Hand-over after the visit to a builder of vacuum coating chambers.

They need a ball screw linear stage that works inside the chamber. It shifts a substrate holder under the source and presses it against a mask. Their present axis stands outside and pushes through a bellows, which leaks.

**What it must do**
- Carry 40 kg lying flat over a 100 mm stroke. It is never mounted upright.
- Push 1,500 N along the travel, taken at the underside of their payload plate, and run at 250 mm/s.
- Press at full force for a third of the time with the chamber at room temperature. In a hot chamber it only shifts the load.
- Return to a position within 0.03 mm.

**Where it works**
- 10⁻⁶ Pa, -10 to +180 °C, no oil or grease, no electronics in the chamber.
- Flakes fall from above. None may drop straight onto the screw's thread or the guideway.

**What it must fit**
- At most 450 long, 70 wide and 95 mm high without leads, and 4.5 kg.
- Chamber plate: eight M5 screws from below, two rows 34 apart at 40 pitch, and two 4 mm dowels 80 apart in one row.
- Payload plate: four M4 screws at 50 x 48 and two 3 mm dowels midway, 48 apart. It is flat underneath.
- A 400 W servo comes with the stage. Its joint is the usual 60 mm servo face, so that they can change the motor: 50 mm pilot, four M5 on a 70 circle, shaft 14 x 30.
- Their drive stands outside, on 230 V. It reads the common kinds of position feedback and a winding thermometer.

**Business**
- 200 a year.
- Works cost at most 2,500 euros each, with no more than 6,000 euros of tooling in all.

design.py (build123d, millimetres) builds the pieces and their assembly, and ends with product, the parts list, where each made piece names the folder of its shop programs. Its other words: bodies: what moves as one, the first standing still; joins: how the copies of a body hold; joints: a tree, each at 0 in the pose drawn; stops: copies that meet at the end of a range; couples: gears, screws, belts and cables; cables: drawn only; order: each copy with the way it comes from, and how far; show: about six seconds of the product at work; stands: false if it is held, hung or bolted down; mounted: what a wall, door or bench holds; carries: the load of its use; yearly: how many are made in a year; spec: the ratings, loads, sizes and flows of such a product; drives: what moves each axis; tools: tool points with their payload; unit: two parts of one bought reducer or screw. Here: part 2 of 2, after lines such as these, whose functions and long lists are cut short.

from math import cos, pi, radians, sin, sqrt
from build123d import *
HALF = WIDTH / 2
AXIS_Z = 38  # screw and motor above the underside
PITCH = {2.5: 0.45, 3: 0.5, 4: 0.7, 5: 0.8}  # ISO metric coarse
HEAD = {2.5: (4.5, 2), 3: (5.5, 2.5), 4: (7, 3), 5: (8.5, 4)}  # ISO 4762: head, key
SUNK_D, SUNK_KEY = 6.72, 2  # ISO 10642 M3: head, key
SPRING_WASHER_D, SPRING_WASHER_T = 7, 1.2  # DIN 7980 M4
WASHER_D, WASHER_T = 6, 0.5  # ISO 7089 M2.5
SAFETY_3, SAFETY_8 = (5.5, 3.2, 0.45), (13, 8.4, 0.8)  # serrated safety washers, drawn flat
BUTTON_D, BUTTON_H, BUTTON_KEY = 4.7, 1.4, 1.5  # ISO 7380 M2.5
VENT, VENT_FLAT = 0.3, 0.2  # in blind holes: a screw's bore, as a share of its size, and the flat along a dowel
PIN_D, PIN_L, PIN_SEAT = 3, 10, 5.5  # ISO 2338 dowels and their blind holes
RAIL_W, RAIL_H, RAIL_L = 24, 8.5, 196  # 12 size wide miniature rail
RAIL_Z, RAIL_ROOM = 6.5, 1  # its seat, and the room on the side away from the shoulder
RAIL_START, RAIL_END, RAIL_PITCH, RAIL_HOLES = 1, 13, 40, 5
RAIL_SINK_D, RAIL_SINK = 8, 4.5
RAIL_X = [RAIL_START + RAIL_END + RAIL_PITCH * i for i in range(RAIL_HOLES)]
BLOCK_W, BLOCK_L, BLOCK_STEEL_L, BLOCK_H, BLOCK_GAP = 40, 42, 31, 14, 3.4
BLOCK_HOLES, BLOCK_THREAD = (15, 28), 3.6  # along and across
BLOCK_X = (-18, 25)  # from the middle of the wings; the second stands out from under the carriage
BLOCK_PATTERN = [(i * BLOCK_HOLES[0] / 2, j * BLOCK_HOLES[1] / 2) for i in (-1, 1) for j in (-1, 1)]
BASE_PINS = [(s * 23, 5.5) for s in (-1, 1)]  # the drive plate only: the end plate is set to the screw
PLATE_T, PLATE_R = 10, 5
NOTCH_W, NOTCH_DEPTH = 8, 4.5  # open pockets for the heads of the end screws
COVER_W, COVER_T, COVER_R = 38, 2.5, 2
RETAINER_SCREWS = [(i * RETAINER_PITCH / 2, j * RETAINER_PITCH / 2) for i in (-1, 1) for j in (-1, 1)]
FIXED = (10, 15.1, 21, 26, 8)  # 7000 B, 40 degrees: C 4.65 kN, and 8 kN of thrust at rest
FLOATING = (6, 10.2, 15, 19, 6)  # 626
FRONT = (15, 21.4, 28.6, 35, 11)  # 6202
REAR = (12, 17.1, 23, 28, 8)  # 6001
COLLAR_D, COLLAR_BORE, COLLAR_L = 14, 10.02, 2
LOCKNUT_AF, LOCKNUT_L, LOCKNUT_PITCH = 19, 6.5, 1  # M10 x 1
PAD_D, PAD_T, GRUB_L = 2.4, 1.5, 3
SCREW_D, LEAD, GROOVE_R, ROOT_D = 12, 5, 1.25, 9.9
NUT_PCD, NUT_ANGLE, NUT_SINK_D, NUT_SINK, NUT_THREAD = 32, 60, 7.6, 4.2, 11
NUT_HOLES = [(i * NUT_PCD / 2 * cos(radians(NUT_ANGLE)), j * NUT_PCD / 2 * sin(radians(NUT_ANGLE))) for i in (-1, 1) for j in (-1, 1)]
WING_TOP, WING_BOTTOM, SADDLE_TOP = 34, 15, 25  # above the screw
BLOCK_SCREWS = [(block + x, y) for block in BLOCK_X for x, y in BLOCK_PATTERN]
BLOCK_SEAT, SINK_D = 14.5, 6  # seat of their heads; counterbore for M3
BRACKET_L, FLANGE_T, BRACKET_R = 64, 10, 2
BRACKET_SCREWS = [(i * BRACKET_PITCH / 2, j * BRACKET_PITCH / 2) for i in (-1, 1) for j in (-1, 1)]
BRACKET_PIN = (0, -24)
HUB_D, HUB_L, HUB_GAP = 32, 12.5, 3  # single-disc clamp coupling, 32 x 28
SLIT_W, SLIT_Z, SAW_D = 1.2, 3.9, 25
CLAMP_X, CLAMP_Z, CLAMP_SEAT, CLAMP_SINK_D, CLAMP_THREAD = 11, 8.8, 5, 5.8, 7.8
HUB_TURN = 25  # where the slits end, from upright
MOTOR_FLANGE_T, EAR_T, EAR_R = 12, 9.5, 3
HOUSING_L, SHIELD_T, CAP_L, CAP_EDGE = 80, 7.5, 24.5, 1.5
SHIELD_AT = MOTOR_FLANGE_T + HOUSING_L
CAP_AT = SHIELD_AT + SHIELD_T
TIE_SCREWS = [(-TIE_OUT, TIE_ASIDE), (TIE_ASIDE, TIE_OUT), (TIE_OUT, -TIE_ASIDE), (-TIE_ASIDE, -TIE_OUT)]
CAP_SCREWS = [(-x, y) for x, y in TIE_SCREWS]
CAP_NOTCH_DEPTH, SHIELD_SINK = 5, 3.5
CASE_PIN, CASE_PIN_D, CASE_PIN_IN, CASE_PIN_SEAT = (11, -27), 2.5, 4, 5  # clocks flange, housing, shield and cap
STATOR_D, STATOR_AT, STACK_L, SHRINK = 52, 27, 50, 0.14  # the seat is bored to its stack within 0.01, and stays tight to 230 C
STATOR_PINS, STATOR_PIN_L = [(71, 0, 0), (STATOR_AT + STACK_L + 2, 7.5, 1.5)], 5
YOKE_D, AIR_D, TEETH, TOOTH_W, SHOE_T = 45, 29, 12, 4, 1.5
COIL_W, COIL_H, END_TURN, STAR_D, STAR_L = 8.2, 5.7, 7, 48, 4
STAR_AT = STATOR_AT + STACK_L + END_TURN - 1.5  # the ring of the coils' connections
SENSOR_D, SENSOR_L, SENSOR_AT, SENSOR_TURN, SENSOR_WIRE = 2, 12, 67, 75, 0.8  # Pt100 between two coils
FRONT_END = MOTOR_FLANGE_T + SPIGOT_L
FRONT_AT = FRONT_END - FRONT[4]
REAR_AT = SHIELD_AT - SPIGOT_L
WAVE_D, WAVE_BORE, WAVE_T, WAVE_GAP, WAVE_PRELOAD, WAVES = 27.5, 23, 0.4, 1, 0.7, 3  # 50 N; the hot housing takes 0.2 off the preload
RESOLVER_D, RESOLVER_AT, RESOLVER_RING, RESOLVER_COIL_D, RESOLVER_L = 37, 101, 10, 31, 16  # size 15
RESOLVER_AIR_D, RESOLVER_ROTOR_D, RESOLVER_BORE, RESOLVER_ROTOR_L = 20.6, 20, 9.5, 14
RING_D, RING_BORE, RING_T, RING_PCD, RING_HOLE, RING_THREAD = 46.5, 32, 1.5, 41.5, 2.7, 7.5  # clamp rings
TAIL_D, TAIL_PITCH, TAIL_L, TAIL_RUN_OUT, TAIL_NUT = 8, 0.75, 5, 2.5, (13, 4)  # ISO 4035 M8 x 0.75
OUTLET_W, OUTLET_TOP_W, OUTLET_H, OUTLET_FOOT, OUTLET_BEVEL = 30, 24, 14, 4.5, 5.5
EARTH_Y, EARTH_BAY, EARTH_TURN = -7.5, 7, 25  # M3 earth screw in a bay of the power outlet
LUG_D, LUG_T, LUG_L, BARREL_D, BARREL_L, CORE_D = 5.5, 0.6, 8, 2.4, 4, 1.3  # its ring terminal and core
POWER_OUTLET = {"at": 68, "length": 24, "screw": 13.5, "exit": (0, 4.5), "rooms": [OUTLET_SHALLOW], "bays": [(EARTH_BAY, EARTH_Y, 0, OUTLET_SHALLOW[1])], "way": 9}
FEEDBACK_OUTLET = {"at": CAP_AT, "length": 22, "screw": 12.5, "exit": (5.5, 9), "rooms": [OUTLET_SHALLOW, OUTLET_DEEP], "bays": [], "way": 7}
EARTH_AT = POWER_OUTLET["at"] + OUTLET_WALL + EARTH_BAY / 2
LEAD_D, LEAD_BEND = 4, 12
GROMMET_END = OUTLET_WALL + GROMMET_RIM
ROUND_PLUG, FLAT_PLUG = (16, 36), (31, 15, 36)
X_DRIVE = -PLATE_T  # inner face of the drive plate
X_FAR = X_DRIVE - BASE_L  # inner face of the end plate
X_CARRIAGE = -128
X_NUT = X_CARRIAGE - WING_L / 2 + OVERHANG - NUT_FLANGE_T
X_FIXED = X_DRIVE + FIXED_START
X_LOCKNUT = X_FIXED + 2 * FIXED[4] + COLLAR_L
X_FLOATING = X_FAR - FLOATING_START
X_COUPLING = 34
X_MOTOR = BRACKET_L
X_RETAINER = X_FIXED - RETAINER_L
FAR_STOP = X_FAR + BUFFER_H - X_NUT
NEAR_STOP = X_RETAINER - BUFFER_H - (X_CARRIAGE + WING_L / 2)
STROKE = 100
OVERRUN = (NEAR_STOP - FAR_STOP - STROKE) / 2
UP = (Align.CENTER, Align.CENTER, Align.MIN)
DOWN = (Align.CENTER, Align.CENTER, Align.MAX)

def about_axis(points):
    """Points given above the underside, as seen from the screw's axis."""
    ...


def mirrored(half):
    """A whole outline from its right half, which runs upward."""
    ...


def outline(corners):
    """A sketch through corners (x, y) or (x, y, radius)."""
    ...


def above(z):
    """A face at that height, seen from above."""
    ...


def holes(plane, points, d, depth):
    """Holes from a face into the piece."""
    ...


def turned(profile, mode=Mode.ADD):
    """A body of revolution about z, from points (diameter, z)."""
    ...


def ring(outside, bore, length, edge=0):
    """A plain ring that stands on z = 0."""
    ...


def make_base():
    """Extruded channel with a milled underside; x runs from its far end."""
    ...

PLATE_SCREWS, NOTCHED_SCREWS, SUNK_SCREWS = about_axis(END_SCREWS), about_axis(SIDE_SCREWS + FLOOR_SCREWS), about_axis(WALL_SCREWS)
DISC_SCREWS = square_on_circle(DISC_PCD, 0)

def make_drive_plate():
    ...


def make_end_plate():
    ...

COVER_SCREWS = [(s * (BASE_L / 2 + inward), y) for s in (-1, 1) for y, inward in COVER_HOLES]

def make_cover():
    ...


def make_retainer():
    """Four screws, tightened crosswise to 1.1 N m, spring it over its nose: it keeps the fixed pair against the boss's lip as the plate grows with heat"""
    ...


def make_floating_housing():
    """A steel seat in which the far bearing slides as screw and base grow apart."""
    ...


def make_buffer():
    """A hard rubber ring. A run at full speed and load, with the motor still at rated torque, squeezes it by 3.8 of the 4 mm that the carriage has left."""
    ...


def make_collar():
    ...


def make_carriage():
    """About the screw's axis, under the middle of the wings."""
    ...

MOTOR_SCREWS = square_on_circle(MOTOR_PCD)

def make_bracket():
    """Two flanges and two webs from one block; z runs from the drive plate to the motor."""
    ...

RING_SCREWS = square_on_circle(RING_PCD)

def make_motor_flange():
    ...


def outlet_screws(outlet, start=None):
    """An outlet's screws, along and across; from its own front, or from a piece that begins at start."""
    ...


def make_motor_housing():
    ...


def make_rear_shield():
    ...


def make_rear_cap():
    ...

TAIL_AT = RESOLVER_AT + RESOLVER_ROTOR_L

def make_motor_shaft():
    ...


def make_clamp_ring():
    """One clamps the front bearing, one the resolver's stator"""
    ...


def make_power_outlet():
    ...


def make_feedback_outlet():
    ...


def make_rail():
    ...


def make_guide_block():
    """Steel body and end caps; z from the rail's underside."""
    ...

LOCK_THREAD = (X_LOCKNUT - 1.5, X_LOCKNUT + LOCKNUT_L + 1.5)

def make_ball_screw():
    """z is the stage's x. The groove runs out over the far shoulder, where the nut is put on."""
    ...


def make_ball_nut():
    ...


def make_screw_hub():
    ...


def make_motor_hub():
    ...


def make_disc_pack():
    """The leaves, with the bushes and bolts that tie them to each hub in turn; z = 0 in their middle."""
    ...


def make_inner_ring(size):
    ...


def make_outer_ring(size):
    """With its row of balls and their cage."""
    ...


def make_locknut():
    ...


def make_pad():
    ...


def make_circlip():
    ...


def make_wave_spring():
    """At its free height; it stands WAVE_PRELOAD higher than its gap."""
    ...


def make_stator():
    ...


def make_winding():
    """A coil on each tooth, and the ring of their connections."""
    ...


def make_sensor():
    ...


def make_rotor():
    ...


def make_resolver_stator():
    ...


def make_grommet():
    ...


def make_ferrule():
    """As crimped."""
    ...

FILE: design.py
def make_earth_lug():
    """x runs from the eye to the crimp barrel."""
    with BuildPart() as lug:
        with BuildSketch():
            Circle(LUG_D / 2)
            Rectangle(LUG_L, BARREL_D / 2, align=(Align.MIN, Align.CENTER))
            Circle(SAFETY_3[1] / 2, mode=Mode.SUBTRACT)
        extrude(amount=LUG_T)
        with BuildSketch(Plane.YZ.offset(LUG_L)), Locations((0, BARREL_D / 2 + LUG_T / 2)):
            Circle(BARREL_D / 2)
            Circle(CORE_D / 2, mode=Mode.SUBTRACT)
        extrude(amount=-BARREL_L)
    return lug.part


def make_power_plug():
    """Round six-pole plug with a key; z runs from the lead's entry."""
    d, length = ROUND_PLUG
    with BuildPart() as plug:
        turned([(0, 0), (7, 0), (8, 6), (d, 11), (d, length - 8), (d - 4, length - 8), (d - 4, length), (0, length)])
        with Locations((0, d / 2 - 2, length)):
            Box(2, 2, 8, align=DOWN)
        holes(above(length), [(3.5 * cos(i * pi / 3), 3.5 * sin(i * pi / 3)) for i in range(6)], 1.6, 6)
    return plug.part


def make_feedback_plug():
    """Nine-pole D-sub with its hood; z runs from the lead's entry."""
    width, height, length = FLAT_PLUG
    with BuildPart() as plug:
        extrude(Plane.XZ * outline(mirrored([(6, 0), (width / 2, 14, 3), (width / 2, length - 6)])), amount=height / 2, both=True)
        extrude(above(length - 6) * outline(mirrored([(7.5, -4, 2), (9, 4, 2)])), amount=6)
        holes(above(length), [(2.77 * (i - (n - 1) / 2), y) for n, y in ((5, 1.42), (4, -1.42)) for i in range(n)], 1.1, 4)
    return plug.part


def socket(top, key, depth):
    with BuildSketch() as hexagon:
        RegularPolygon(key / 2, 6, major_radius=False)
    extrude(above(top) * hexagon.sketch, amount=-depth, mode=Mode.SUBTRACT)


def shank(size, length):
    return [(0, -length), (0.76 * size, -length), (size, 0.12 * size - length)]


def make_cap_screw(size, length):
    head, key = HEAD[size]
    with BuildPart() as screw:
        turned([*shank(size, length), (size, 0), (head, 0), (head, 0.9 * size), (0.9 * head, size), (0, size)])
        socket(size, key, 0.55 * size)
    return screw.part


def vented(screw, size):
    """The same screw with a bore along its axis, so that it shuts no air into a blind hole."""
    with BuildPart() as drilled:
        add(screw)
        Hole(VENT * size / 2)
    return drilled.part


def make_button_screw(length):
    with BuildPart() as screw:
        turned([*shank(2.5, length), (2.5, 0), (BUTTON_D, 0), (BUTTON_D, 0.15 * BUTTON_H), (0.9 * BUTTON_D, 0.4 * BUTTON_H), (0.4 * BUTTON_D, BUTTON_H), (0, BUTTON_H)])
        socket(BUTTON_H, BUTTON_KEY, 0.9)
    return screw.part


def make_sunk_screw(length):
    with BuildPart() as screw:
        turned([*shank(3, length), (3, (3 - SUNK_D) / 2), (SUNK_D, 0), (0, 0)])
        socket(0, SUNK_KEY, 1.3)
    return screw.part


def make_set_screw():
    with BuildPart() as screw:
        turned([*shank(3, GRUB_L), (3, 0), (0, 0)])
        socket(0, 1.5, 1.2)
    return screw.part


def make_thin_nut():
    flats, height = TAIL_NUT
    with BuildPart() as nut:
        with BuildSketch():
            RegularPolygon(flats / 2, 6, major_radius=False)
        extrude(amount=height)
        turned([(TAIL_D, 0), (flats, 0), (flats + 4, 1.6), (flats + 4, height - 1.6), (flats, height), (TAIL_D, height)], Mode.INTERSECT)
    return nut.part


def make_dowel(d, length, flat=True):
    with BuildPart() as pin:
        Cylinder(d / 2, length, align=UP)
        chamfer(pin.edges().filter_by(GeomType.CIRCLE), d / 10)
        if flat:
            split(bisect_by=Plane.YZ.offset(d / 2 - VENT_FLAT), keep=Keep.BOTTOM)
    return pin.part


# ================================================================ places
def ahead(x, point=(0, 0)):
    """On the screw's axis, or at a point beside it, with the piece's z toward the motor."""
    return Location(Plane((x, point[0], AXIS_Z + point[1]), (0, 1, 0), (1, 0, 0)))


def astern(x, point=(0, 0)):
    """The same, with the piece's z toward the far end."""
    return Location(Plane((x, point[0], AXIS_Z + point[1]), (0, -1, 0), (-1, 0, 0)))


def on_motor(outlet):
    return Pos(X_MOTOR + outlet["at"], 0, AXIS_Z + HALF)


def lead_exit(outlet):
    return (X_MOTOR + outlet["at"], outlet["exit"][0], AXIS_Z + HALF + outlet["exit"][1])


HUBS = [astern(X_COUPLING - HUB_GAP / 2) * Rot(0, 0, 180 - HUB_TURN), ahead(X_COUPLING + HUB_GAP / 2) * Rot(0, 0, 270 + HUB_TURN)]
LOCK = ahead(X_LOCKNUT) * Pos(0, 0, LOCKNUT_L / 2) * Rot(-90, 0, 0)
CLAMP_SEATS = [place * Pos(CLAMP_X, CLAMP_SEAT, CLAMP_Z) * Rot(-90, 0, 0) for place in HUBS]
EARTH = Pos(X_MOTOR + EARTH_AT, EARTH_Y, AXIS_Z + HALF) * Rot(0, 0, EARTH_TURN)
EXITS = [Pos(lead_exit(outlet)) * Rot(0, 90, 0) for outlet in (POWER_OUTLET, FEEDBACK_OUTLET)]
SENSOR_R = (COIL_W + SENSOR_D) / 2 / sin(pi / TEETH)
SENSOR = ahead(X_MOTOR + SENSOR_AT, (SENSOR_R * cos(radians(SENSOR_TURN)), SENSOR_R * sin(radians(SENSOR_TURN))))
X_RINGS = (X_MOTOR + FRONT_END, X_MOTOR + RESOLVER_AT + RESOLVER_RING)
X_COVER = (X_DRIVE + X_FAR) / 2
POWER_PLUG_AT, FEEDBACK_PLUG_AT = (-20, 41, ROUND_PLUG[0] / 2), (-32, 66, FLAT_PLUG[1] / 2)

if __name__ == "__main__":
    m25x10, m4x20, m5x18, sunk_10 = make_cap_screw(2.5, 10), make_cap_screw(4, 20), make_cap_screw(5, 18), make_sunk_screw(10)
    m3x5, m3x12, m3x16, m3x25, m3x35 = (vented(make_cap_screw(3, length), 3) for length in (5, 12, 16, 25, 35))
    m4x10, m4x12, m4x16 = (vented(make_cap_screw(4, length), 4) for length in (10, 12, 16))
    sunk_8, button = vented(make_sunk_screw(8), 3), vented(make_button_screw(8), 2.5)
    washer, spring_washer, clamp_ring = ring(WASHER_D, 2.7, WASHER_T), ring(SPRING_WASHER_D, 4.1, SPRING_WASHER_T), make_clamp_ring()
    dowel, stator_pin = make_dowel(PIN_D, PIN_L), make_dowel(PIN_D, STATOR_PIN_L, flat=False)
    block, buffer, collar, grommet, ferrule = make_guide_block(), make_buffer(), make_collar(), make_grommet(), make_ferrule()
    fixed_inner, fixed_outer = make_inner_ring(FIXED), make_outer_ring(FIXED)
    outlet_seats = [on_motor(o) * Pos(x, y, OUTLET_FOOT) for o in (POWER_OUTLET, FEEDBACK_OUTLET) for x, y in outlet_screws(o)]

    assembly = Compound(children=[
        Pos(X_FAR, 0, 0) * make_base(),  # Base-1
        Pos(X_FAR + RAIL_START, 0, RAIL_Z) * make_rail(),  # Rail-1
        *[Pos(X_FAR + x, 0, RAIL_Z + RAIL_H - RAIL_SINK) * m4x10 for x in RAIL_X],  # Rail screw
        *[ahead(X_DRIVE - PIN_L / 2, p) * dowel for p in about_axis(BASE_PINS)],  # Dowel
        ahead(-PIN_L / 2, BRACKET_PIN) * dowel,  # Dowel-3
        ahead(X_DRIVE) * make_drive_plate(),  # Drive plate-1
        astern(X_FAR) * make_end_plate(),  # End plate-1
        *[ahead(-NOTCH_DEPTH, p) * m4x16 for p in PLATE_SCREWS],  # Plate screw
        *[astern(X_FAR - PLATE_T + NOTCH_DEPTH, p) * m4x16 for p in PLATE_SCREWS],  # Plate screw
        Pos(X_COVER, 0, AXIS_Z + HALF - COVER_T) * make_cover(),  # Cover-1
        *[Pos(X_COVER + x, y, AXIS_Z + HALF) * sunk_8 for x, y in COVER_SCREWS],  # Cover screw

        *[Pos(X_CARRIAGE + x, 0, RAIL_Z) * block for x in BLOCK_X],  # Guide block
        Pos(X_CARRIAGE, 0, AXIS_Z) * make_carriage(),  # Carriage-1
        *[Pos(X_CARRIAGE + x, y, AXIS_Z + BLOCK_SEAT) * m3x35 for x, y in BLOCK_SCREWS],  # Block screw
        ahead(X_NUT) * make_ball_nut(),  # Ball nut-1
        *[astern(X_NUT + NUT_SINK, p) * m4x12 for p in NUT_HOLES],  # Nut screw

        ahead(0) * make_ball_screw(),  # Ball screw-1
        *[ahead(X_FIXED + FIXED[4] * i) * fixed_inner for i in range(2)],  # Fixed bearing inner
        *[ahead(X_FIXED + FIXED[4] * i) * fixed_outer for i in range(2)],  # Fixed bearing outer
        *[ahead(x - COLLAR_L) * collar for x in (X_FIXED, X_LOCKNUT)],  # Collar
        ahead(X_LOCKNUT) * make_locknut(),  # Locknut-1
        LOCK * Pos(0, 0, FIXED[0] / 2) * make_pad(),  # Thread pad-1
        LOCK * Pos(0, 0, FIXED[0] / 2 + PAD_T + GRUB_L) * make_set_screw(),  # Set screw-1
        ahead(X_RETAINER) * make_retainer(),  # Bearing retainer-1
        *[astern(X_RETAINER, p) * sunk_8 for p in RETAINER_SCREWS],  # Bearing screw
        astern(X_FAR) * make_floating_housing(),  # Floating housing-1
        *[ahead(X_FAR, p) * sunk_10 for p in DISC_SCREWS],  # Retainer screw
        ahead(X_RETAINER) * buffer,  # Buffer-1
        astern(X_FAR) * buffer,  # Buffer-2
        astern(X_FLOATING) * make_inner_ring(FLOATING),  # Floating bearing inner-1
        astern(X_FLOATING) * make_outer_ring(FLOATING),  # Floating bearing outer-1
        astern(X_FLOATING - FLOATING[4]) * make_circlip(),  # Shaft circlip-1

        ahead(0) * make_bracket(),  # Motor bracket-1
        *[ahead(FLANGE_T, p) * spring_washer for p in BRACKET_SCREWS],  # Bracket washer
        *[ahead(FLANGE_T + SPRING_WASHER_T, p) * m4x20 for p in BRACKET_SCREWS],  # Bracket screw
        HUBS[0] * make_screw_hub(),  # Screw hub-1
        HUBS[1] * make_motor_hub(),  # Motor hub-1
        HUBS[0] * Pos(0, 0, -HUB_GAP / 2) * make_disc_pack(),  # Coupling disc-1
        *[place * m3x12 for place in CLAMP_SEATS],  # Clamp screw

        ahead(X_MOTOR) * make_motor_flange(),  # Motor flange-1
        *[ahead(X_MOTOR + EAR_T, p) * m5x18 for p in MOTOR_SCREWS],  # Motor screw
        ahead(X_MOTOR + FRONT_AT) * make_inner_ring(FRONT),  # Front bearing inner-1
        ahead(X_MOTOR + FRONT_AT) * make_outer_ring(FRONT),  # Front bearing outer-1
        ahead(X_MOTOR) * make_motor_shaft(),  # Motor shaft-1
        ahead(X_MOTOR + STATOR_AT) * make_rotor(),  # Rotor-1
        ahead(X_MOTOR + STATOR_AT) * make_stator(),  # Stator-1
        ahead(X_MOTOR + STATOR_AT) * make_winding(),  # Winding-1
        SENSOR * make_sensor(),  # Winding sensor-1
        ahead(X_MOTOR + MOTOR_FLANGE_T) * make_motor_housing(),  # Motor housing-1
        *[Pos(X_MOTOR + along, across, AXIS_Z + HALF - sunk - STATOR_PIN_L) * stator_pin for along, across, sunk in STATOR_PINS],  # Stator pin
        *[astern(X_MOTOR + NOTCH_DEPTH, p) * m3x16 for p in TIE_SCREWS],  # Tie screw
        ahead(X_MOTOR + MOTOR_FLANGE_T - CASE_PIN_IN, CASE_PIN) * make_dowel(CASE_PIN_D, 8),  # Front dowel-1
        ahead(X_MOTOR + SHIELD_AT - CASE_PIN_IN, CASE_PIN) * make_dowel(CASE_PIN_D, 16),  # Rear dowel-1
        ahead(X_MOTOR + REAR_AT) * make_inner_ring(REAR),  # Rear bearing inner-1
        ahead(X_MOTOR + REAR_AT) * make_outer_ring(REAR),  # Rear bearing outer-1
        ahead(X_MOTOR + REAR_AT + REAR[4] - WAVE_PRELOAD / 2) * make_wave_spring(),  # Wave spring-1
        ahead(X_MOTOR + SHIELD_AT) * make_rear_shield(),  # Rear shield-1
        *[ahead(X_MOTOR + CAP_AT - SHIELD_SINK, p) * m3x12 for p in TIE_SCREWS],  # Shield screw
        ahead(X_MOTOR + RESOLVER_AT) * ring(RESOLVER_ROTOR_D, RESOLVER_BORE, RESOLVER_ROTOR_L),  # Resolver rotor-1
        ahead(X_MOTOR + TAIL_AT) * ring(*SAFETY_8),  # Resolver washer-1
        ahead(X_MOTOR + TAIL_AT + SAFETY_8[2]) * make_thin_nut(),  # Resolver nut-1
        ahead(X_MOTOR + RESOLVER_AT) * make_resolver_stator(),  # Resolver stator-1
        *[ahead(x) * clamp_ring for x in X_RINGS],  # Clamp ring
        *[ahead(x + RING_T, p) * button for x in X_RINGS for p in RING_SCREWS],  # Ring screw
        ahead(X_MOTOR + CAP_AT) * make_rear_cap(),  # Rear cap-1
        *[ahead(X_MOTOR + CAP_AT + CAP_L - CAP_NOTCH_DEPTH, p) * m3x25 for p in CAP_SCREWS],  # Cap screw

        on_motor(POWER_OUTLET) * make_power_outlet(),  # Power outlet-1
        on_motor(FEEDBACK_OUTLET) * make_feedback_outlet(),  # Feedback outlet-1
        *[place * washer for place in outlet_seats],  # Outlet washer
        *[place * Pos(0, 0, WASHER_T) * m25x10 for place in outlet_seats],  # Outlet screw
        *[place * grommet for place in EXITS],  # Grommet
        *[place * Pos(0, 0, GROMMET_END) * ferrule for place in EXITS],  # Lead ferrule
        EARTH * ring(*SAFETY_3),  # Safety washer-1
        EARTH * Pos(0, 0, SAFETY_3[2]) * make_earth_lug(),  # Earth terminal-1
        EARTH * Pos(0, 0, SAFETY_3[2] + LUG_T) * m3x5,  # Earth screw-1
        Location(Plane(POWER_PLUG_AT, (0, -1, 0), (-1, 0, 0))) * make_power_plug(),  # Power plug-1
        Location(Plane(FEEDBACK_PLUG_AT, (0, -1, 0), (-1, 0, 0))) * make_feedback_plug(),  # Feedback plug-1
    ])


# ================================================================ product
def copies(name, last, first=1):
    return [f"{name}-{i}" for i in range(first, last + 1)]


def put(names, way, travel):
    return {"put": [names] if isinstance(names, str) else names, "from": way, "travel": travel}


def made(folder, material, finish, **more):
    return {"folder": folder, "material": material, "finish": finish, **more}


def stainless(name, material="stainless steel 316", **more):
    return {"bought": name, "finish": "stainless steel", "material": material, **more}


def hardened(name, grams, finish="stainless steel", **more):
    """Races and balls have a dry film."""
    return {"bought": name, "finish": finish, "material": "stainless steel 440C", "grams": grams, **more}


def thread(male, d, pitch, start, end):
    return {"male": male, "d": d, "pitch": pitch, "from": start, "to": end}


def bought_hub(grams):
    """Matt stainless steel that grows with heat as the shafts do, so that the clamp keeps its grip."""
    clamp = thread(False, 3, PITCH[3], [CLAMP_X, -SLIT_W / 2, CLAMP_Z], [CLAMP_X, -CLAMP_THREAD, CLAMP_Z])
    return {"bought": COUPLING, "finish": "#d0d2d4 stainless steel", "material": "stainless steel 420", "grams": grams, "threads": [clamp]}


def way_of(place):
    """Where a placed screw comes from."""
    return list(Plane(place).z_dir)


TOP, BELOW, MOTOR_END, FAR_END = [0, 0, 1], [0, 0, -1], [1, 0, 0], [-1, 0, 0]
PLATE_ALLOY = PROFILE_ALLOY = "aluminium 6061-T6"
PALE = "anodised aluminium"
BALL_SCREW = "ball screw 12 x 5, C5, 5100 N, dry film, with flanged nut, play at most 0.01 mm"
GUIDE = "miniature profile rail 24 x 196 with two blocks, all stainless, without seals"
FIXED_PAIR = "angular contact ball bearing 7000 B, 10 x 26 x 8, open, matched back to back"
# The motor's bearings have a wide clearance: their inner rings are pressed on, and in vacuum run hotter than the outer ones.
FRONT_BEARING = "deep groove ball bearing 6202 C4, 15 x 35 x 11, open"
REAR_BEARING = "deep groove ball bearing 6001 C4, 12 x 28 x 8, open"
COUPLING = "single-disc clamp coupling for vacuum, 32 x 28, bores 8 and 14, 5 N m to 200 C, stainless hubs, centred by its maker"
MOTOR = "frameless servo motor 52 x 50, 400 W, 230 V, 2.8 A, 1.27 N m, SmCo magnets, polyimide insulation class 240, with keyway and Pt100"
RESOLVER = "brushless resolver size 15, 7 V 10 kHz, rated 220 C"
SPRING_STEEL = "stainless spring steel 301"
MOTOR_RATED, MOTOR_PEAK, MOTOR_RPM, EFFICIENCY = 1.27, 3.8, 3000, 0.9
THRUST = 2 * pi * 1000 / LEAD * EFFICIENCY  # newtons for each N m at the motor

POWER_EXIT, FEEDBACK_EXIT = lead_exit(POWER_OUTLET), lead_exit(FEEDBACK_OUTLET)
POWER_ROOT, FEEDBACK_KNEE = (Vector(at) + (GROMMET_END + LEAD_BEND, 0, -LEAD_BEND) for at in (POWER_EXIT, FEEDBACK_EXIT))
FEEDBACK_ROOT = (FEEDBACK_KNEE.X, FEEDBACK_KNEE.Y, AXIS_Z + sqrt((RESOLVER_COIL_D / 2) ** 2 - FEEDBACK_KNEE.Y ** 2))
EARTH_CRIMP, EARTH_WAY = (EARTH * Pos(LUG_L, 0, SAFETY_3[2] + LUG_T / 2 + BARREL_D / 2)).position, Plane(EARTH).x_dir
EARTH_KNEE = EARTH_CRIMP + (EARTH_WAY - Vector(TOP)) * 3 * CORE_D

product = {
    "name": "Ball screw linear stage for vacuum, 60 mm, with 400 W servo",
    "yearly": 200,
    "pieces": {
        "Base": made("base", PROFILE_ALLOY, PALE),
        "Drive plate": made("drive_plate", PLATE_ALLOY, PALE),
        "End plate": made("end_plate", PLATE_ALLOY, PALE),
        "Cover": made("cover", PLATE_ALLOY, PALE),
        "Carriage": made("carriage", PLATE_ALLOY, PALE),
        "Motor bracket": made("bracket", PLATE_ALLOY, PALE),
        "Bearing retainer": made("retainer", "stainless steel 420", "stainless steel"),  # hardened: it is a spring
        "Floating housing": made("floating_housing", "stainless steel 303", "stainless steel"),
        "Collar": made("collar", "stainless steel 420", "stainless steel"),  # hardened: the screw's shoulder is narrow
        "Buffer": made("buffer", "rubber FKM", "#6b4a2b rubber"),  # 90 Shore A, baked out
        "Motor flange": made("motor_flange", PLATE_ALLOY, PALE),
        "Motor housing": made("motor_housing", PROFILE_ALLOY, "#9c969e anodised aluminium"),
        "Rear shield": made("rear_shield", PLATE_ALLOY, PALE),
        "Rear cap": made("rear_cap", PLATE_ALLOY, PALE),
        "Motor shaft": made("motor_shaft", "stainless steel 420", "stainless steel"),
        "Clamp ring": made("clamp_ring", SPRING_STEEL, "stainless steel"),
        "Power outlet": made("power_outlet", PLATE_ALLOY, PALE),
        "Feedback outlet": made("feedback_outlet", PLATE_ALLOY, PALE),

        "Rail": hardened(GUIDE, 292),
        "Guide block": hardened(GUIDE, 71, threads=[thread(False, 3, PITCH[3], [x, y, BLOCK_H], [x, y, BLOCK_H - BLOCK_THREAD]) for x, y in BLOCK_PATTERN]),
        "Ball screw": hardened(BALL_SCREW, 175, "blackened steel", threads=[thread(True, FIXED[0], LOCKNUT_PITCH, [0, 0, LOCK_THREAD[1]], [0, 0, LOCK_THREAD[0]])]),
        "Ball nut": hardened(BALL_SCREW, 95),
        "Fixed bearing inner": hardened(FIXED_PAIR, 6),
        "Fixed bearing outer": hardened(FIXED_PAIR, 15),
        "Floating bearing inner": hardened("BEARING 626", 2),
        "Floating bearing outer": hardened("BEARING 626", 6),
        "Front bearing inner": hardened(FRONT_BEARING, 13),
        "Front bearing outer": hardened(FRONT_BEARING, 32),
        "Rear bearing inner": hardened(REAR_BEARING, 6),
        "Rear bearing outer": hardened(REAR_BEARING, 16),
        "Locknut": hardened("bearing locknut M10 x 1", 8, "blackened steel", threads=[
            thread(False, FIXED[0], LOCKNUT_PITCH, [0, 0, 0], [0, 0, LOCKNUT_L]),
            thread(False, 3, PITCH[3], [0, LOCKNUT_AF / 2, LOCKNUT_L / 2], [0, FIXED[0] / 2, LOCKNUT_L / 2])]),
        "Thread pad": {"bought": "zinc-free bronze pad 2.4 x 1.5 for the locknut's set screw", "finish": "bronze", "material": "phosphor bronze"},
        "Shaft circlip": stainless("circlip DIN 471 6 x 0.7", SPRING_STEEL, flexible=True),
        "Wave spring": stainless("wave spring washer 23 x 27.5 x 0.4 for a 6001 bearing", SPRING_STEEL, flexible=True),
        "Screw hub": bought_hub(62),
        "Motor hub": bought_hub(53),
        "Coupling disc": stainless(COUPLING, SPRING_STEEL, grams=6),  # the leaves flex, but turn as one body with the hubs
        "Stator": {"bought": MOTOR, "finish": "dark grey steel", "material": "electrical steel M270-35A", "grams": 370},
        "Winding": {"bought": MOTOR, "finish": "copper", "material": "copper", "grams": 165},
        "Winding sensor": {"bought": MOTOR, "finish": "white ceramic", "material": "ceramic", "grams": 0.2},
        "Rotor": {"bought": MOTOR, "finish": "dark grey steel", "material": "steel", "grams": 145},
        "Resolver stator": {"bought": RESOLVER + ", stator", "finish": "copper", "material": "steel", "grams": 60},
        "Resolver rotor": {"bought": RESOLVER + ", rotor", "finish": "dark grey steel", "material": "steel", "grams": 25},
        "Grommet": {"bought": "FKM grommet, bore 4, for a hole of 6 in a wall of 4", "finish": "white rubber", "material": "rubber FKM"},
        "Lead ferrule": stainless("hexagon crimp ferrule for a 4 mm lead, 7.5 across flats x 3, strain relief"),
        "Earth terminal": {"bought": "bare nickel ring terminal M3 for 0.5 mm2, protective earth", "finish": "nickel", "material": "nickel"},
        "Power plug": {"bought": "keyed PEEK vacuum plug, 6 poles, 300 V 13 A", "finish": "#c9b48f plastic", "material": "PEEK", "grams": 14},
        "Feedback plug": {"bought": "PEEK vacuum plug D-sub 9", "finish": "#c9b48f plastic", "material": "PEEK", "grams": 20},

        # Screws and dowels in blind holes are vented. The bearing screws, the retainer screws and the set screw are locked with a low-outgassing epoxy.
        "Rail screw": stainless("ISO4762 M4x10 A4-80 vented"), "Plate screw": stainless("ISO4762 M4x16 A4-80 vented"), "Nut screw": stainless("ISO4762 M4x12 A4-80 vented"),
        "Block screw": stainless("ISO4762 M3x35 A4-80 vented"), "Cover screw": stainless("ISO10642 M3x8 A4-70 vented"), "Bearing screw": stainless("ISO10642 M3x8 A4-80 vented"),
        "Clamp screw": stainless("ISO4762 M3x12 C1-110 vented", "stainless steel 420"),  # come with the coupling; 1.6 N m for 2.5 kN
        "Tie screw": stainless("ISO4762 M3x16 A4-80 vented"), "Shield screw": stainless("ISO4762 M3x12 A4-80 vented"), "Cap screw": stainless("ISO4762 M3x25 A4-80 vented"),
        "Ring screw": stainless("ISO7380 M2.5x8 A4-70 vented"), "Earth screw": stainless("ISO4762 M3x5 A4-80 vented"),
        "Bracket screw": stainless("ISO4762 M4x20 A4-80"), "Motor screw": stainless("ISO4762 M5x18 A4-80"), "Outlet screw": stainless("ISO4762 M2.5x10 A4-80"),
        "Retainer screw": stainless("ISO10642 M3x10 A4-70"), "Set screw": stainless("ISO4026 M3x3"), "Resolver nut": stainless("ISO4035 M8x0.75"),
        "Outlet washer": stainless("ISO7089 M2.5"), "Bracket washer": stainless("spring washer DIN 7980 M4", SPRING_STEEL),
        "Safety washer": stainless("serrated safety washer S3", SPRING_STEEL), "Resolver washer": stainless("serrated safety washer S8", SPRING_STEEL),
        "Dowel": stainless("dowel pin 3 m6 x 10 with vent flat"), "Stator pin": stainless("ISO2338 3x5"),
        "Front dowel": stainless("dowel pin 2.5 m6 x 8 with vent flat"), "Rear dowel": stainless("dowel pin 2.5 m6 x 16 with vent flat"),
    },
    "bodies": {
        "frame": ["Base-1"],
        "carriage": ["Carriage-1", *copies("Guide block", 2), "Ball nut-1", *copies("Block screw", 8), *copies("Nut screw", 4)],
        "spindle": ["Ball screw-1", *copies("Fixed bearing inner", 2), *copies("Collar", 2), "Locknut-1", "Thread pad-1", "Set screw-1",
                    "Floating bearing inner-1", "Shaft circlip-1", "Screw hub-1", "Motor hub-1", "Coupling disc-1", *copies("Clamp screw", 2),
                    "Motor shaft-1", "Rotor-1", "Front bearing inner-1", "Rear bearing inner-1", "Resolver rotor-1", "Resolver washer-1", "Resolver nut-1"],
    },
    "joins": [
        *([pin, "Base-1", "press"] for pin in copies("Dowel", 2)), ["Dowel-3", "Drive plate-1", "press"],
        ["Front dowel-1", "Motor housing-1", "press"], ["Rear dowel-1", "Motor housing-1", "press"], *([pin, "Motor housing-1", "press"] for pin in copies("Stator pin", 2)),
        ["Buffer-1", "Bearing retainer-1", "snap"], ["Buffer-2", "Floating housing-1", "snap"],
        ["Shaft circlip-1", "Ball screw-1", "snap"],
        ["Screw hub-1", "Ball screw-1", "clamp"], ["Motor hub-1", "Motor shaft-1", "clamp"],
        ["Stator-1", "Motor housing-1", "press"],  # shrunk into the housing at 180 C
        ["Rotor-1", "Motor shaft-1", "press"],
        ["Front bearing inner-1", "Motor shaft-1", "press"], ["Rear bearing inner-1", "Motor shaft-1", "press"],
        ["Grommet-1", "Power outlet-1", "snap"], ["Grommet-2", "Feedback outlet-1", "snap"],
    ],

    "joints": [
        {"name": "travel", "type": "slide", "on": "frame", "moves": "carriage", "at": [X_CARRIAGE + sum(BLOCK_X) / 2, 0, RAIL_Z + RAIL_H], "axis": [1, 0, 0], "range": [FAR_STOP, NEAR_STOP]},
        {"name": "spindle", "type": "hinge", "on": "frame", "moves": "spindle", "at": [X_FIXED + FIXED[4], 0, AXIS_Z], "axis": [1, 0, 0]},
    ],
    "stops": [{"joint": "travel", "at": FAR_STOP, "between": ["Ball nut-1", "Buffer-2"]}, {"joint": "travel", "at": NEAR_STOP, "between": ["Carriage-1", "Buffer-1"]}],
    "couples": [{"follows": "spindle", "drive": "travel", "ratio": -360 / LEAD, "between": ["Ball screw-1", "Ball nut-1"], "unit": True}],
    "drives": [{"joint": "travel", "by": ["Stator-1", "Rotor-1"], "rated": round(MOTOR_RATED * THRUST), "peak": round(MOTOR_PEAK * THRUST), "speed": MOTOR_RPM / 60 * LEAD, "brake": False}],
    "tools": [{"on": "Carriage-1", "at": [X_CARRIAGE, 0, AXIS_Z + WING_TOP], "payload_kg": 40}],
    # The servo drive stands outside the chamber, on 200 to 230 V AC, and is left out; both leads end in plugs for the feedthrough.
    # Motor rail: the drive's U, V, W at 230 V, 2.8 A rated and 8.4 A peak, and earth, by the power lead (4 x 0.5 mm2 PTFE in glass braid, 13 A plug).
    # Sensor: the Pt100 in the winding, 1 mA from the drive's isolated temperature input, by a screened pair in the power lead. It trips the drive at 220 C, and watches a bake-out.
    # Resolver rail: the drive's excitation, 7 V 10 kHz 50 mA; sine and cosine return to its resolver input by the feedback lead (3 screened pairs).
    # The earth core ends on a screw of its own in the housing. Fuse (6 A) and motor overload protection are the drive's.
    # The stop button and the chamber's door act on the drive's safe-torque-off input: the chamber guards the open coupling and slots.
    # At power-up the drive is held to rated torque, creeps to a buffer and backs off to the resolver's zero; soft limits and peak torque apply from then on, but each press is held to 1.33 N m.
    # The stage has no brake, switch, fan or board.
    "cables": [
        {"d": LEAD_D, "finish": "white fabric", "through": [["frame", list(point), list(way)] for point, way in [
            (POWER_ROOT, TOP), ((POWER_EXIT[0] + GROMMET_END, *POWER_EXIT[1:]), FAR_END), (POWER_EXIT, FAR_END),
            ((117, 5.5, 72.5), (-5, 3, 0)), ((98, 23, 71), (-5, 4, -1)), ((76, 37, 59), (-4, 2, -3)), ((35, 43, 18), (-5, 0, -3)), (POWER_PLUG_AT, FAR_END)]]},
        {"d": LEAD_D, "finish": "white fabric", "through": [["frame", list(point), list(way)] for point, way in [
            (FEEDBACK_ROOT, TOP), (FEEDBACK_KNEE, TOP), ((FEEDBACK_EXIT[0] + GROMMET_END, *FEEDBACK_EXIT[1:]), FAR_END), (FEEDBACK_EXIT, FAR_END),
            ((152, 7, 84), (-5, 2, 9)), ((124, 17, 90), (-5, 2, -1)), ((103, 34, 76), (-5, 4, -4)), ((68, 50, 51), (-4, 1, -4)), ((20, 62, 12), (-5, 1, -2)), (FEEDBACK_PLUG_AT, FAR_END)]]},
        {"d": CORE_D, "finish": "green plastic", "through": [["frame", list(point), list(way)] for point, way in [  # the power lead's earth core
            ((EARTH_KNEE.X, EARTH_KNEE.Y, POWER_ROOT.Z), TOP), (EARTH_KNEE, TOP), (EARTH_CRIMP, -EARTH_WAY)]]},
        {"d": SENSOR_WIRE, "finish": "white plastic", "through": [  # the sensor's pair, to the ring where the power lead begins
            ["frame", list((SENSOR * Pos(0, 0, along)).position), MOTOR_END] for along in (SENSOR_L, STAR_AT - SENSOR_AT)]},
    ],
    "order": [
        {"put": ["Base-1"]},
        put(copies("Dowel", 2), MOTOR_END, 15),
        put("Rail-1", TOP, 50), put(copies("Rail screw", RAIL_HOLES), TOP, 50), put("Guide block-2", FAR_END, 140), put("Guide block-1", FAR_END, 100),
        put("Carriage-1", TOP, 40), put(copies("Block screw", 8), TOP, 60),
        put(["Ball screw-1", "Ball nut-1"], FAR_END, 250), put(copies("Nut screw", 4), FAR_END, 60),
        put("Collar-1", MOTOR_END, 55),
        {"group": "fixed end", "steps": [
            {"put": ["Drive plate-1"]}, put("Dowel-3", MOTOR_END, 15),
            put(["Fixed bearing inner-2", "Fixed bearing outer-2"], FAR_END, 25), put(["Fixed bearing inner-1", "Fixed bearing outer-1"], FAR_END, 20),
            put("Bearing retainer-1", FAR_END, 10), put(copies("Bearing screw", 4), FAR_END, 15), put("Buffer-1", FAR_END, 10)]},
        put("@fixed end", MOTOR_END, 60), put(copies("Plate screw", 6), MOTOR_END, 30),
        put("Collar-2", MOTOR_END, 35), put("Locknut-1", MOTOR_END, 30), put("Thread pad-1", TOP, 30), put("Set screw-1", TOP, 30),
        # the nut's screws are tightened now, with the carriage at the drive end; the end plate's, with it at the far end
        {"group": "far end", "steps": [
            {"put": ["End plate-1"]}, put("Floating housing-1", MOTOR_END, 20), put(copies("Retainer screw", 4), MOTOR_END, 15), put("Buffer-2", MOTOR_END, 10)]},
        put("@far end", FAR_END, 25), put(copies("Plate screw", 12, 7), FAR_END, 30),
        put(["Floating bearing inner-1", "Floating bearing outer-1"], FAR_END, 15), put("Shaft circlip-1", FAR_END, 10),
        put("Motor bracket-1", MOTOR_END, 40), put(copies("Bracket washer", 4), MOTOR_END, 25), put(copies("Bracket screw", 4), MOTOR_END, 25),
        # both bearings are pressed on by their inner rings; the front one then slides into the flange, and its clamp ring goes on over the rotor
        {"group": "rotor", "steps": [
            {"put": ["Motor shaft-1"]}, put("Rotor-1", MOTOR_END, 100), put(["Rear bearing inner-1", "Rear bearing outer-1"], MOTOR_END, 40),
            put(["Front bearing inner-1", "Front bearing outer-1"], FAR_END, 50)]},
        {"group": "stator", "steps": [
            {"put": ["Motor housing-1"]}, put("Stator pin-1", TOP, 15), put(["Stator-1", "Winding-1", "Winding sensor-1"], MOTOR_END, 80), put("Stator pin-2", TOP, 15),
            put("Front dowel-1", FAR_END, 15), put("Rear dowel-1", MOTOR_END, 15)]},
        {"group": "motor", "steps": [
            {"put": ["Motor flange-1"]}, put("@rotor", MOTOR_END, 55), put("Clamp ring-1", MOTOR_END, 110), put(copies("Ring screw", 4), MOTOR_END, 15),
            put("@stator", MOTOR_END, 120), put(copies("Tie screw", 4), FAR_END, 25),
            put("Wave spring-1", MOTOR_END, 30), put("Rear shield-1", MOTOR_END, 40), put(copies("Shield screw", 4), MOTOR_END, 35),
            put("Resolver rotor-1", MOTOR_END, 25), put("Resolver washer-1", MOTOR_END, 15), put("Resolver nut-1", MOTOR_END, 15), put("Resolver stator-1", MOTOR_END, 25),
            put("Clamp ring-2", MOTOR_END, 15), put(copies("Ring screw", 8, 5), MOTOR_END, 20),
            put("Rear cap-1", MOTOR_END, 30), put(copies("Cap screw", 4), MOTOR_END, 35),
            put("Safety washer-1", TOP, 10), put("Earth terminal-1", TOP, 10), put("Earth screw-1", TOP, 15),
            # each lead gets its ferrule, is drawn out through its outlet, and gets its grommet before its plug is crimped on
            {"group": "power outlet", "steps": [{"put": ["Power outlet-1"]}, put("Lead ferrule-1", BELOW, 15), put("Grommet-1", FAR_END, 10)]},
            {"group": "feedback outlet", "steps": [{"put": ["Feedback outlet-1"]}, put("Lead ferrule-2", BELOW, 15), put("Grommet-2", FAR_END, 10)]},
            put("@power outlet", TOP, 20), put("@feedback outlet", TOP, 20), put(copies("Outlet washer", 4), TOP, 15), put(copies("Outlet screw", 4), TOP, 25),
            put(["Screw hub-1", "Coupling disc-1", "Motor hub-1"], FAR_END, 30), put("Clamp screw-2", way_of(CLAMP_SEATS[1]), 30)]},
        put("@motor", MOTOR_END, 55), put(copies("Motor screw", 4), MOTOR_END, 140),
        put("Clamp screw-1", way_of(CLAMP_SEATS[0]), 30),
        put("Cover-1", TOP, 15), put(copies("Cover screw", 4), TOP, 15),
        put(["Power plug-1", "Feedback plug-1"], TOP, 80),
    ],
    "show": [{"move": {"travel": NEAR_STOP - OVERRUN}, "seconds": 1.6}, {"move": {"travel": FAR_STOP + OVERRUN}, "seconds": 2.2},
             {"move": {"travel": 20}, "seconds": 1.2}, {"move": {"travel": 0}, "seconds": 1}],
    "carries": [{"on": ["Carriage-1"], "newtons": 400}],
    "stands": False,
    "mounted": ["Base-1"],
    "spec": {
        "grams": 3900,
        "volts": 230, "watts": 400,
        "size": [406, None, 82],
        "work": [{"drive": "travel", "by": "motor", "out": "travel", "travel": STROKE, "newtons": 1500, "rated": round(MOTOR_RATED * THRUST)}],
        "loads": [{"joint": "travel", "newtons": 1500}],
        "mates": [["Motor flange-1", "PCD 70"]],
    },
}
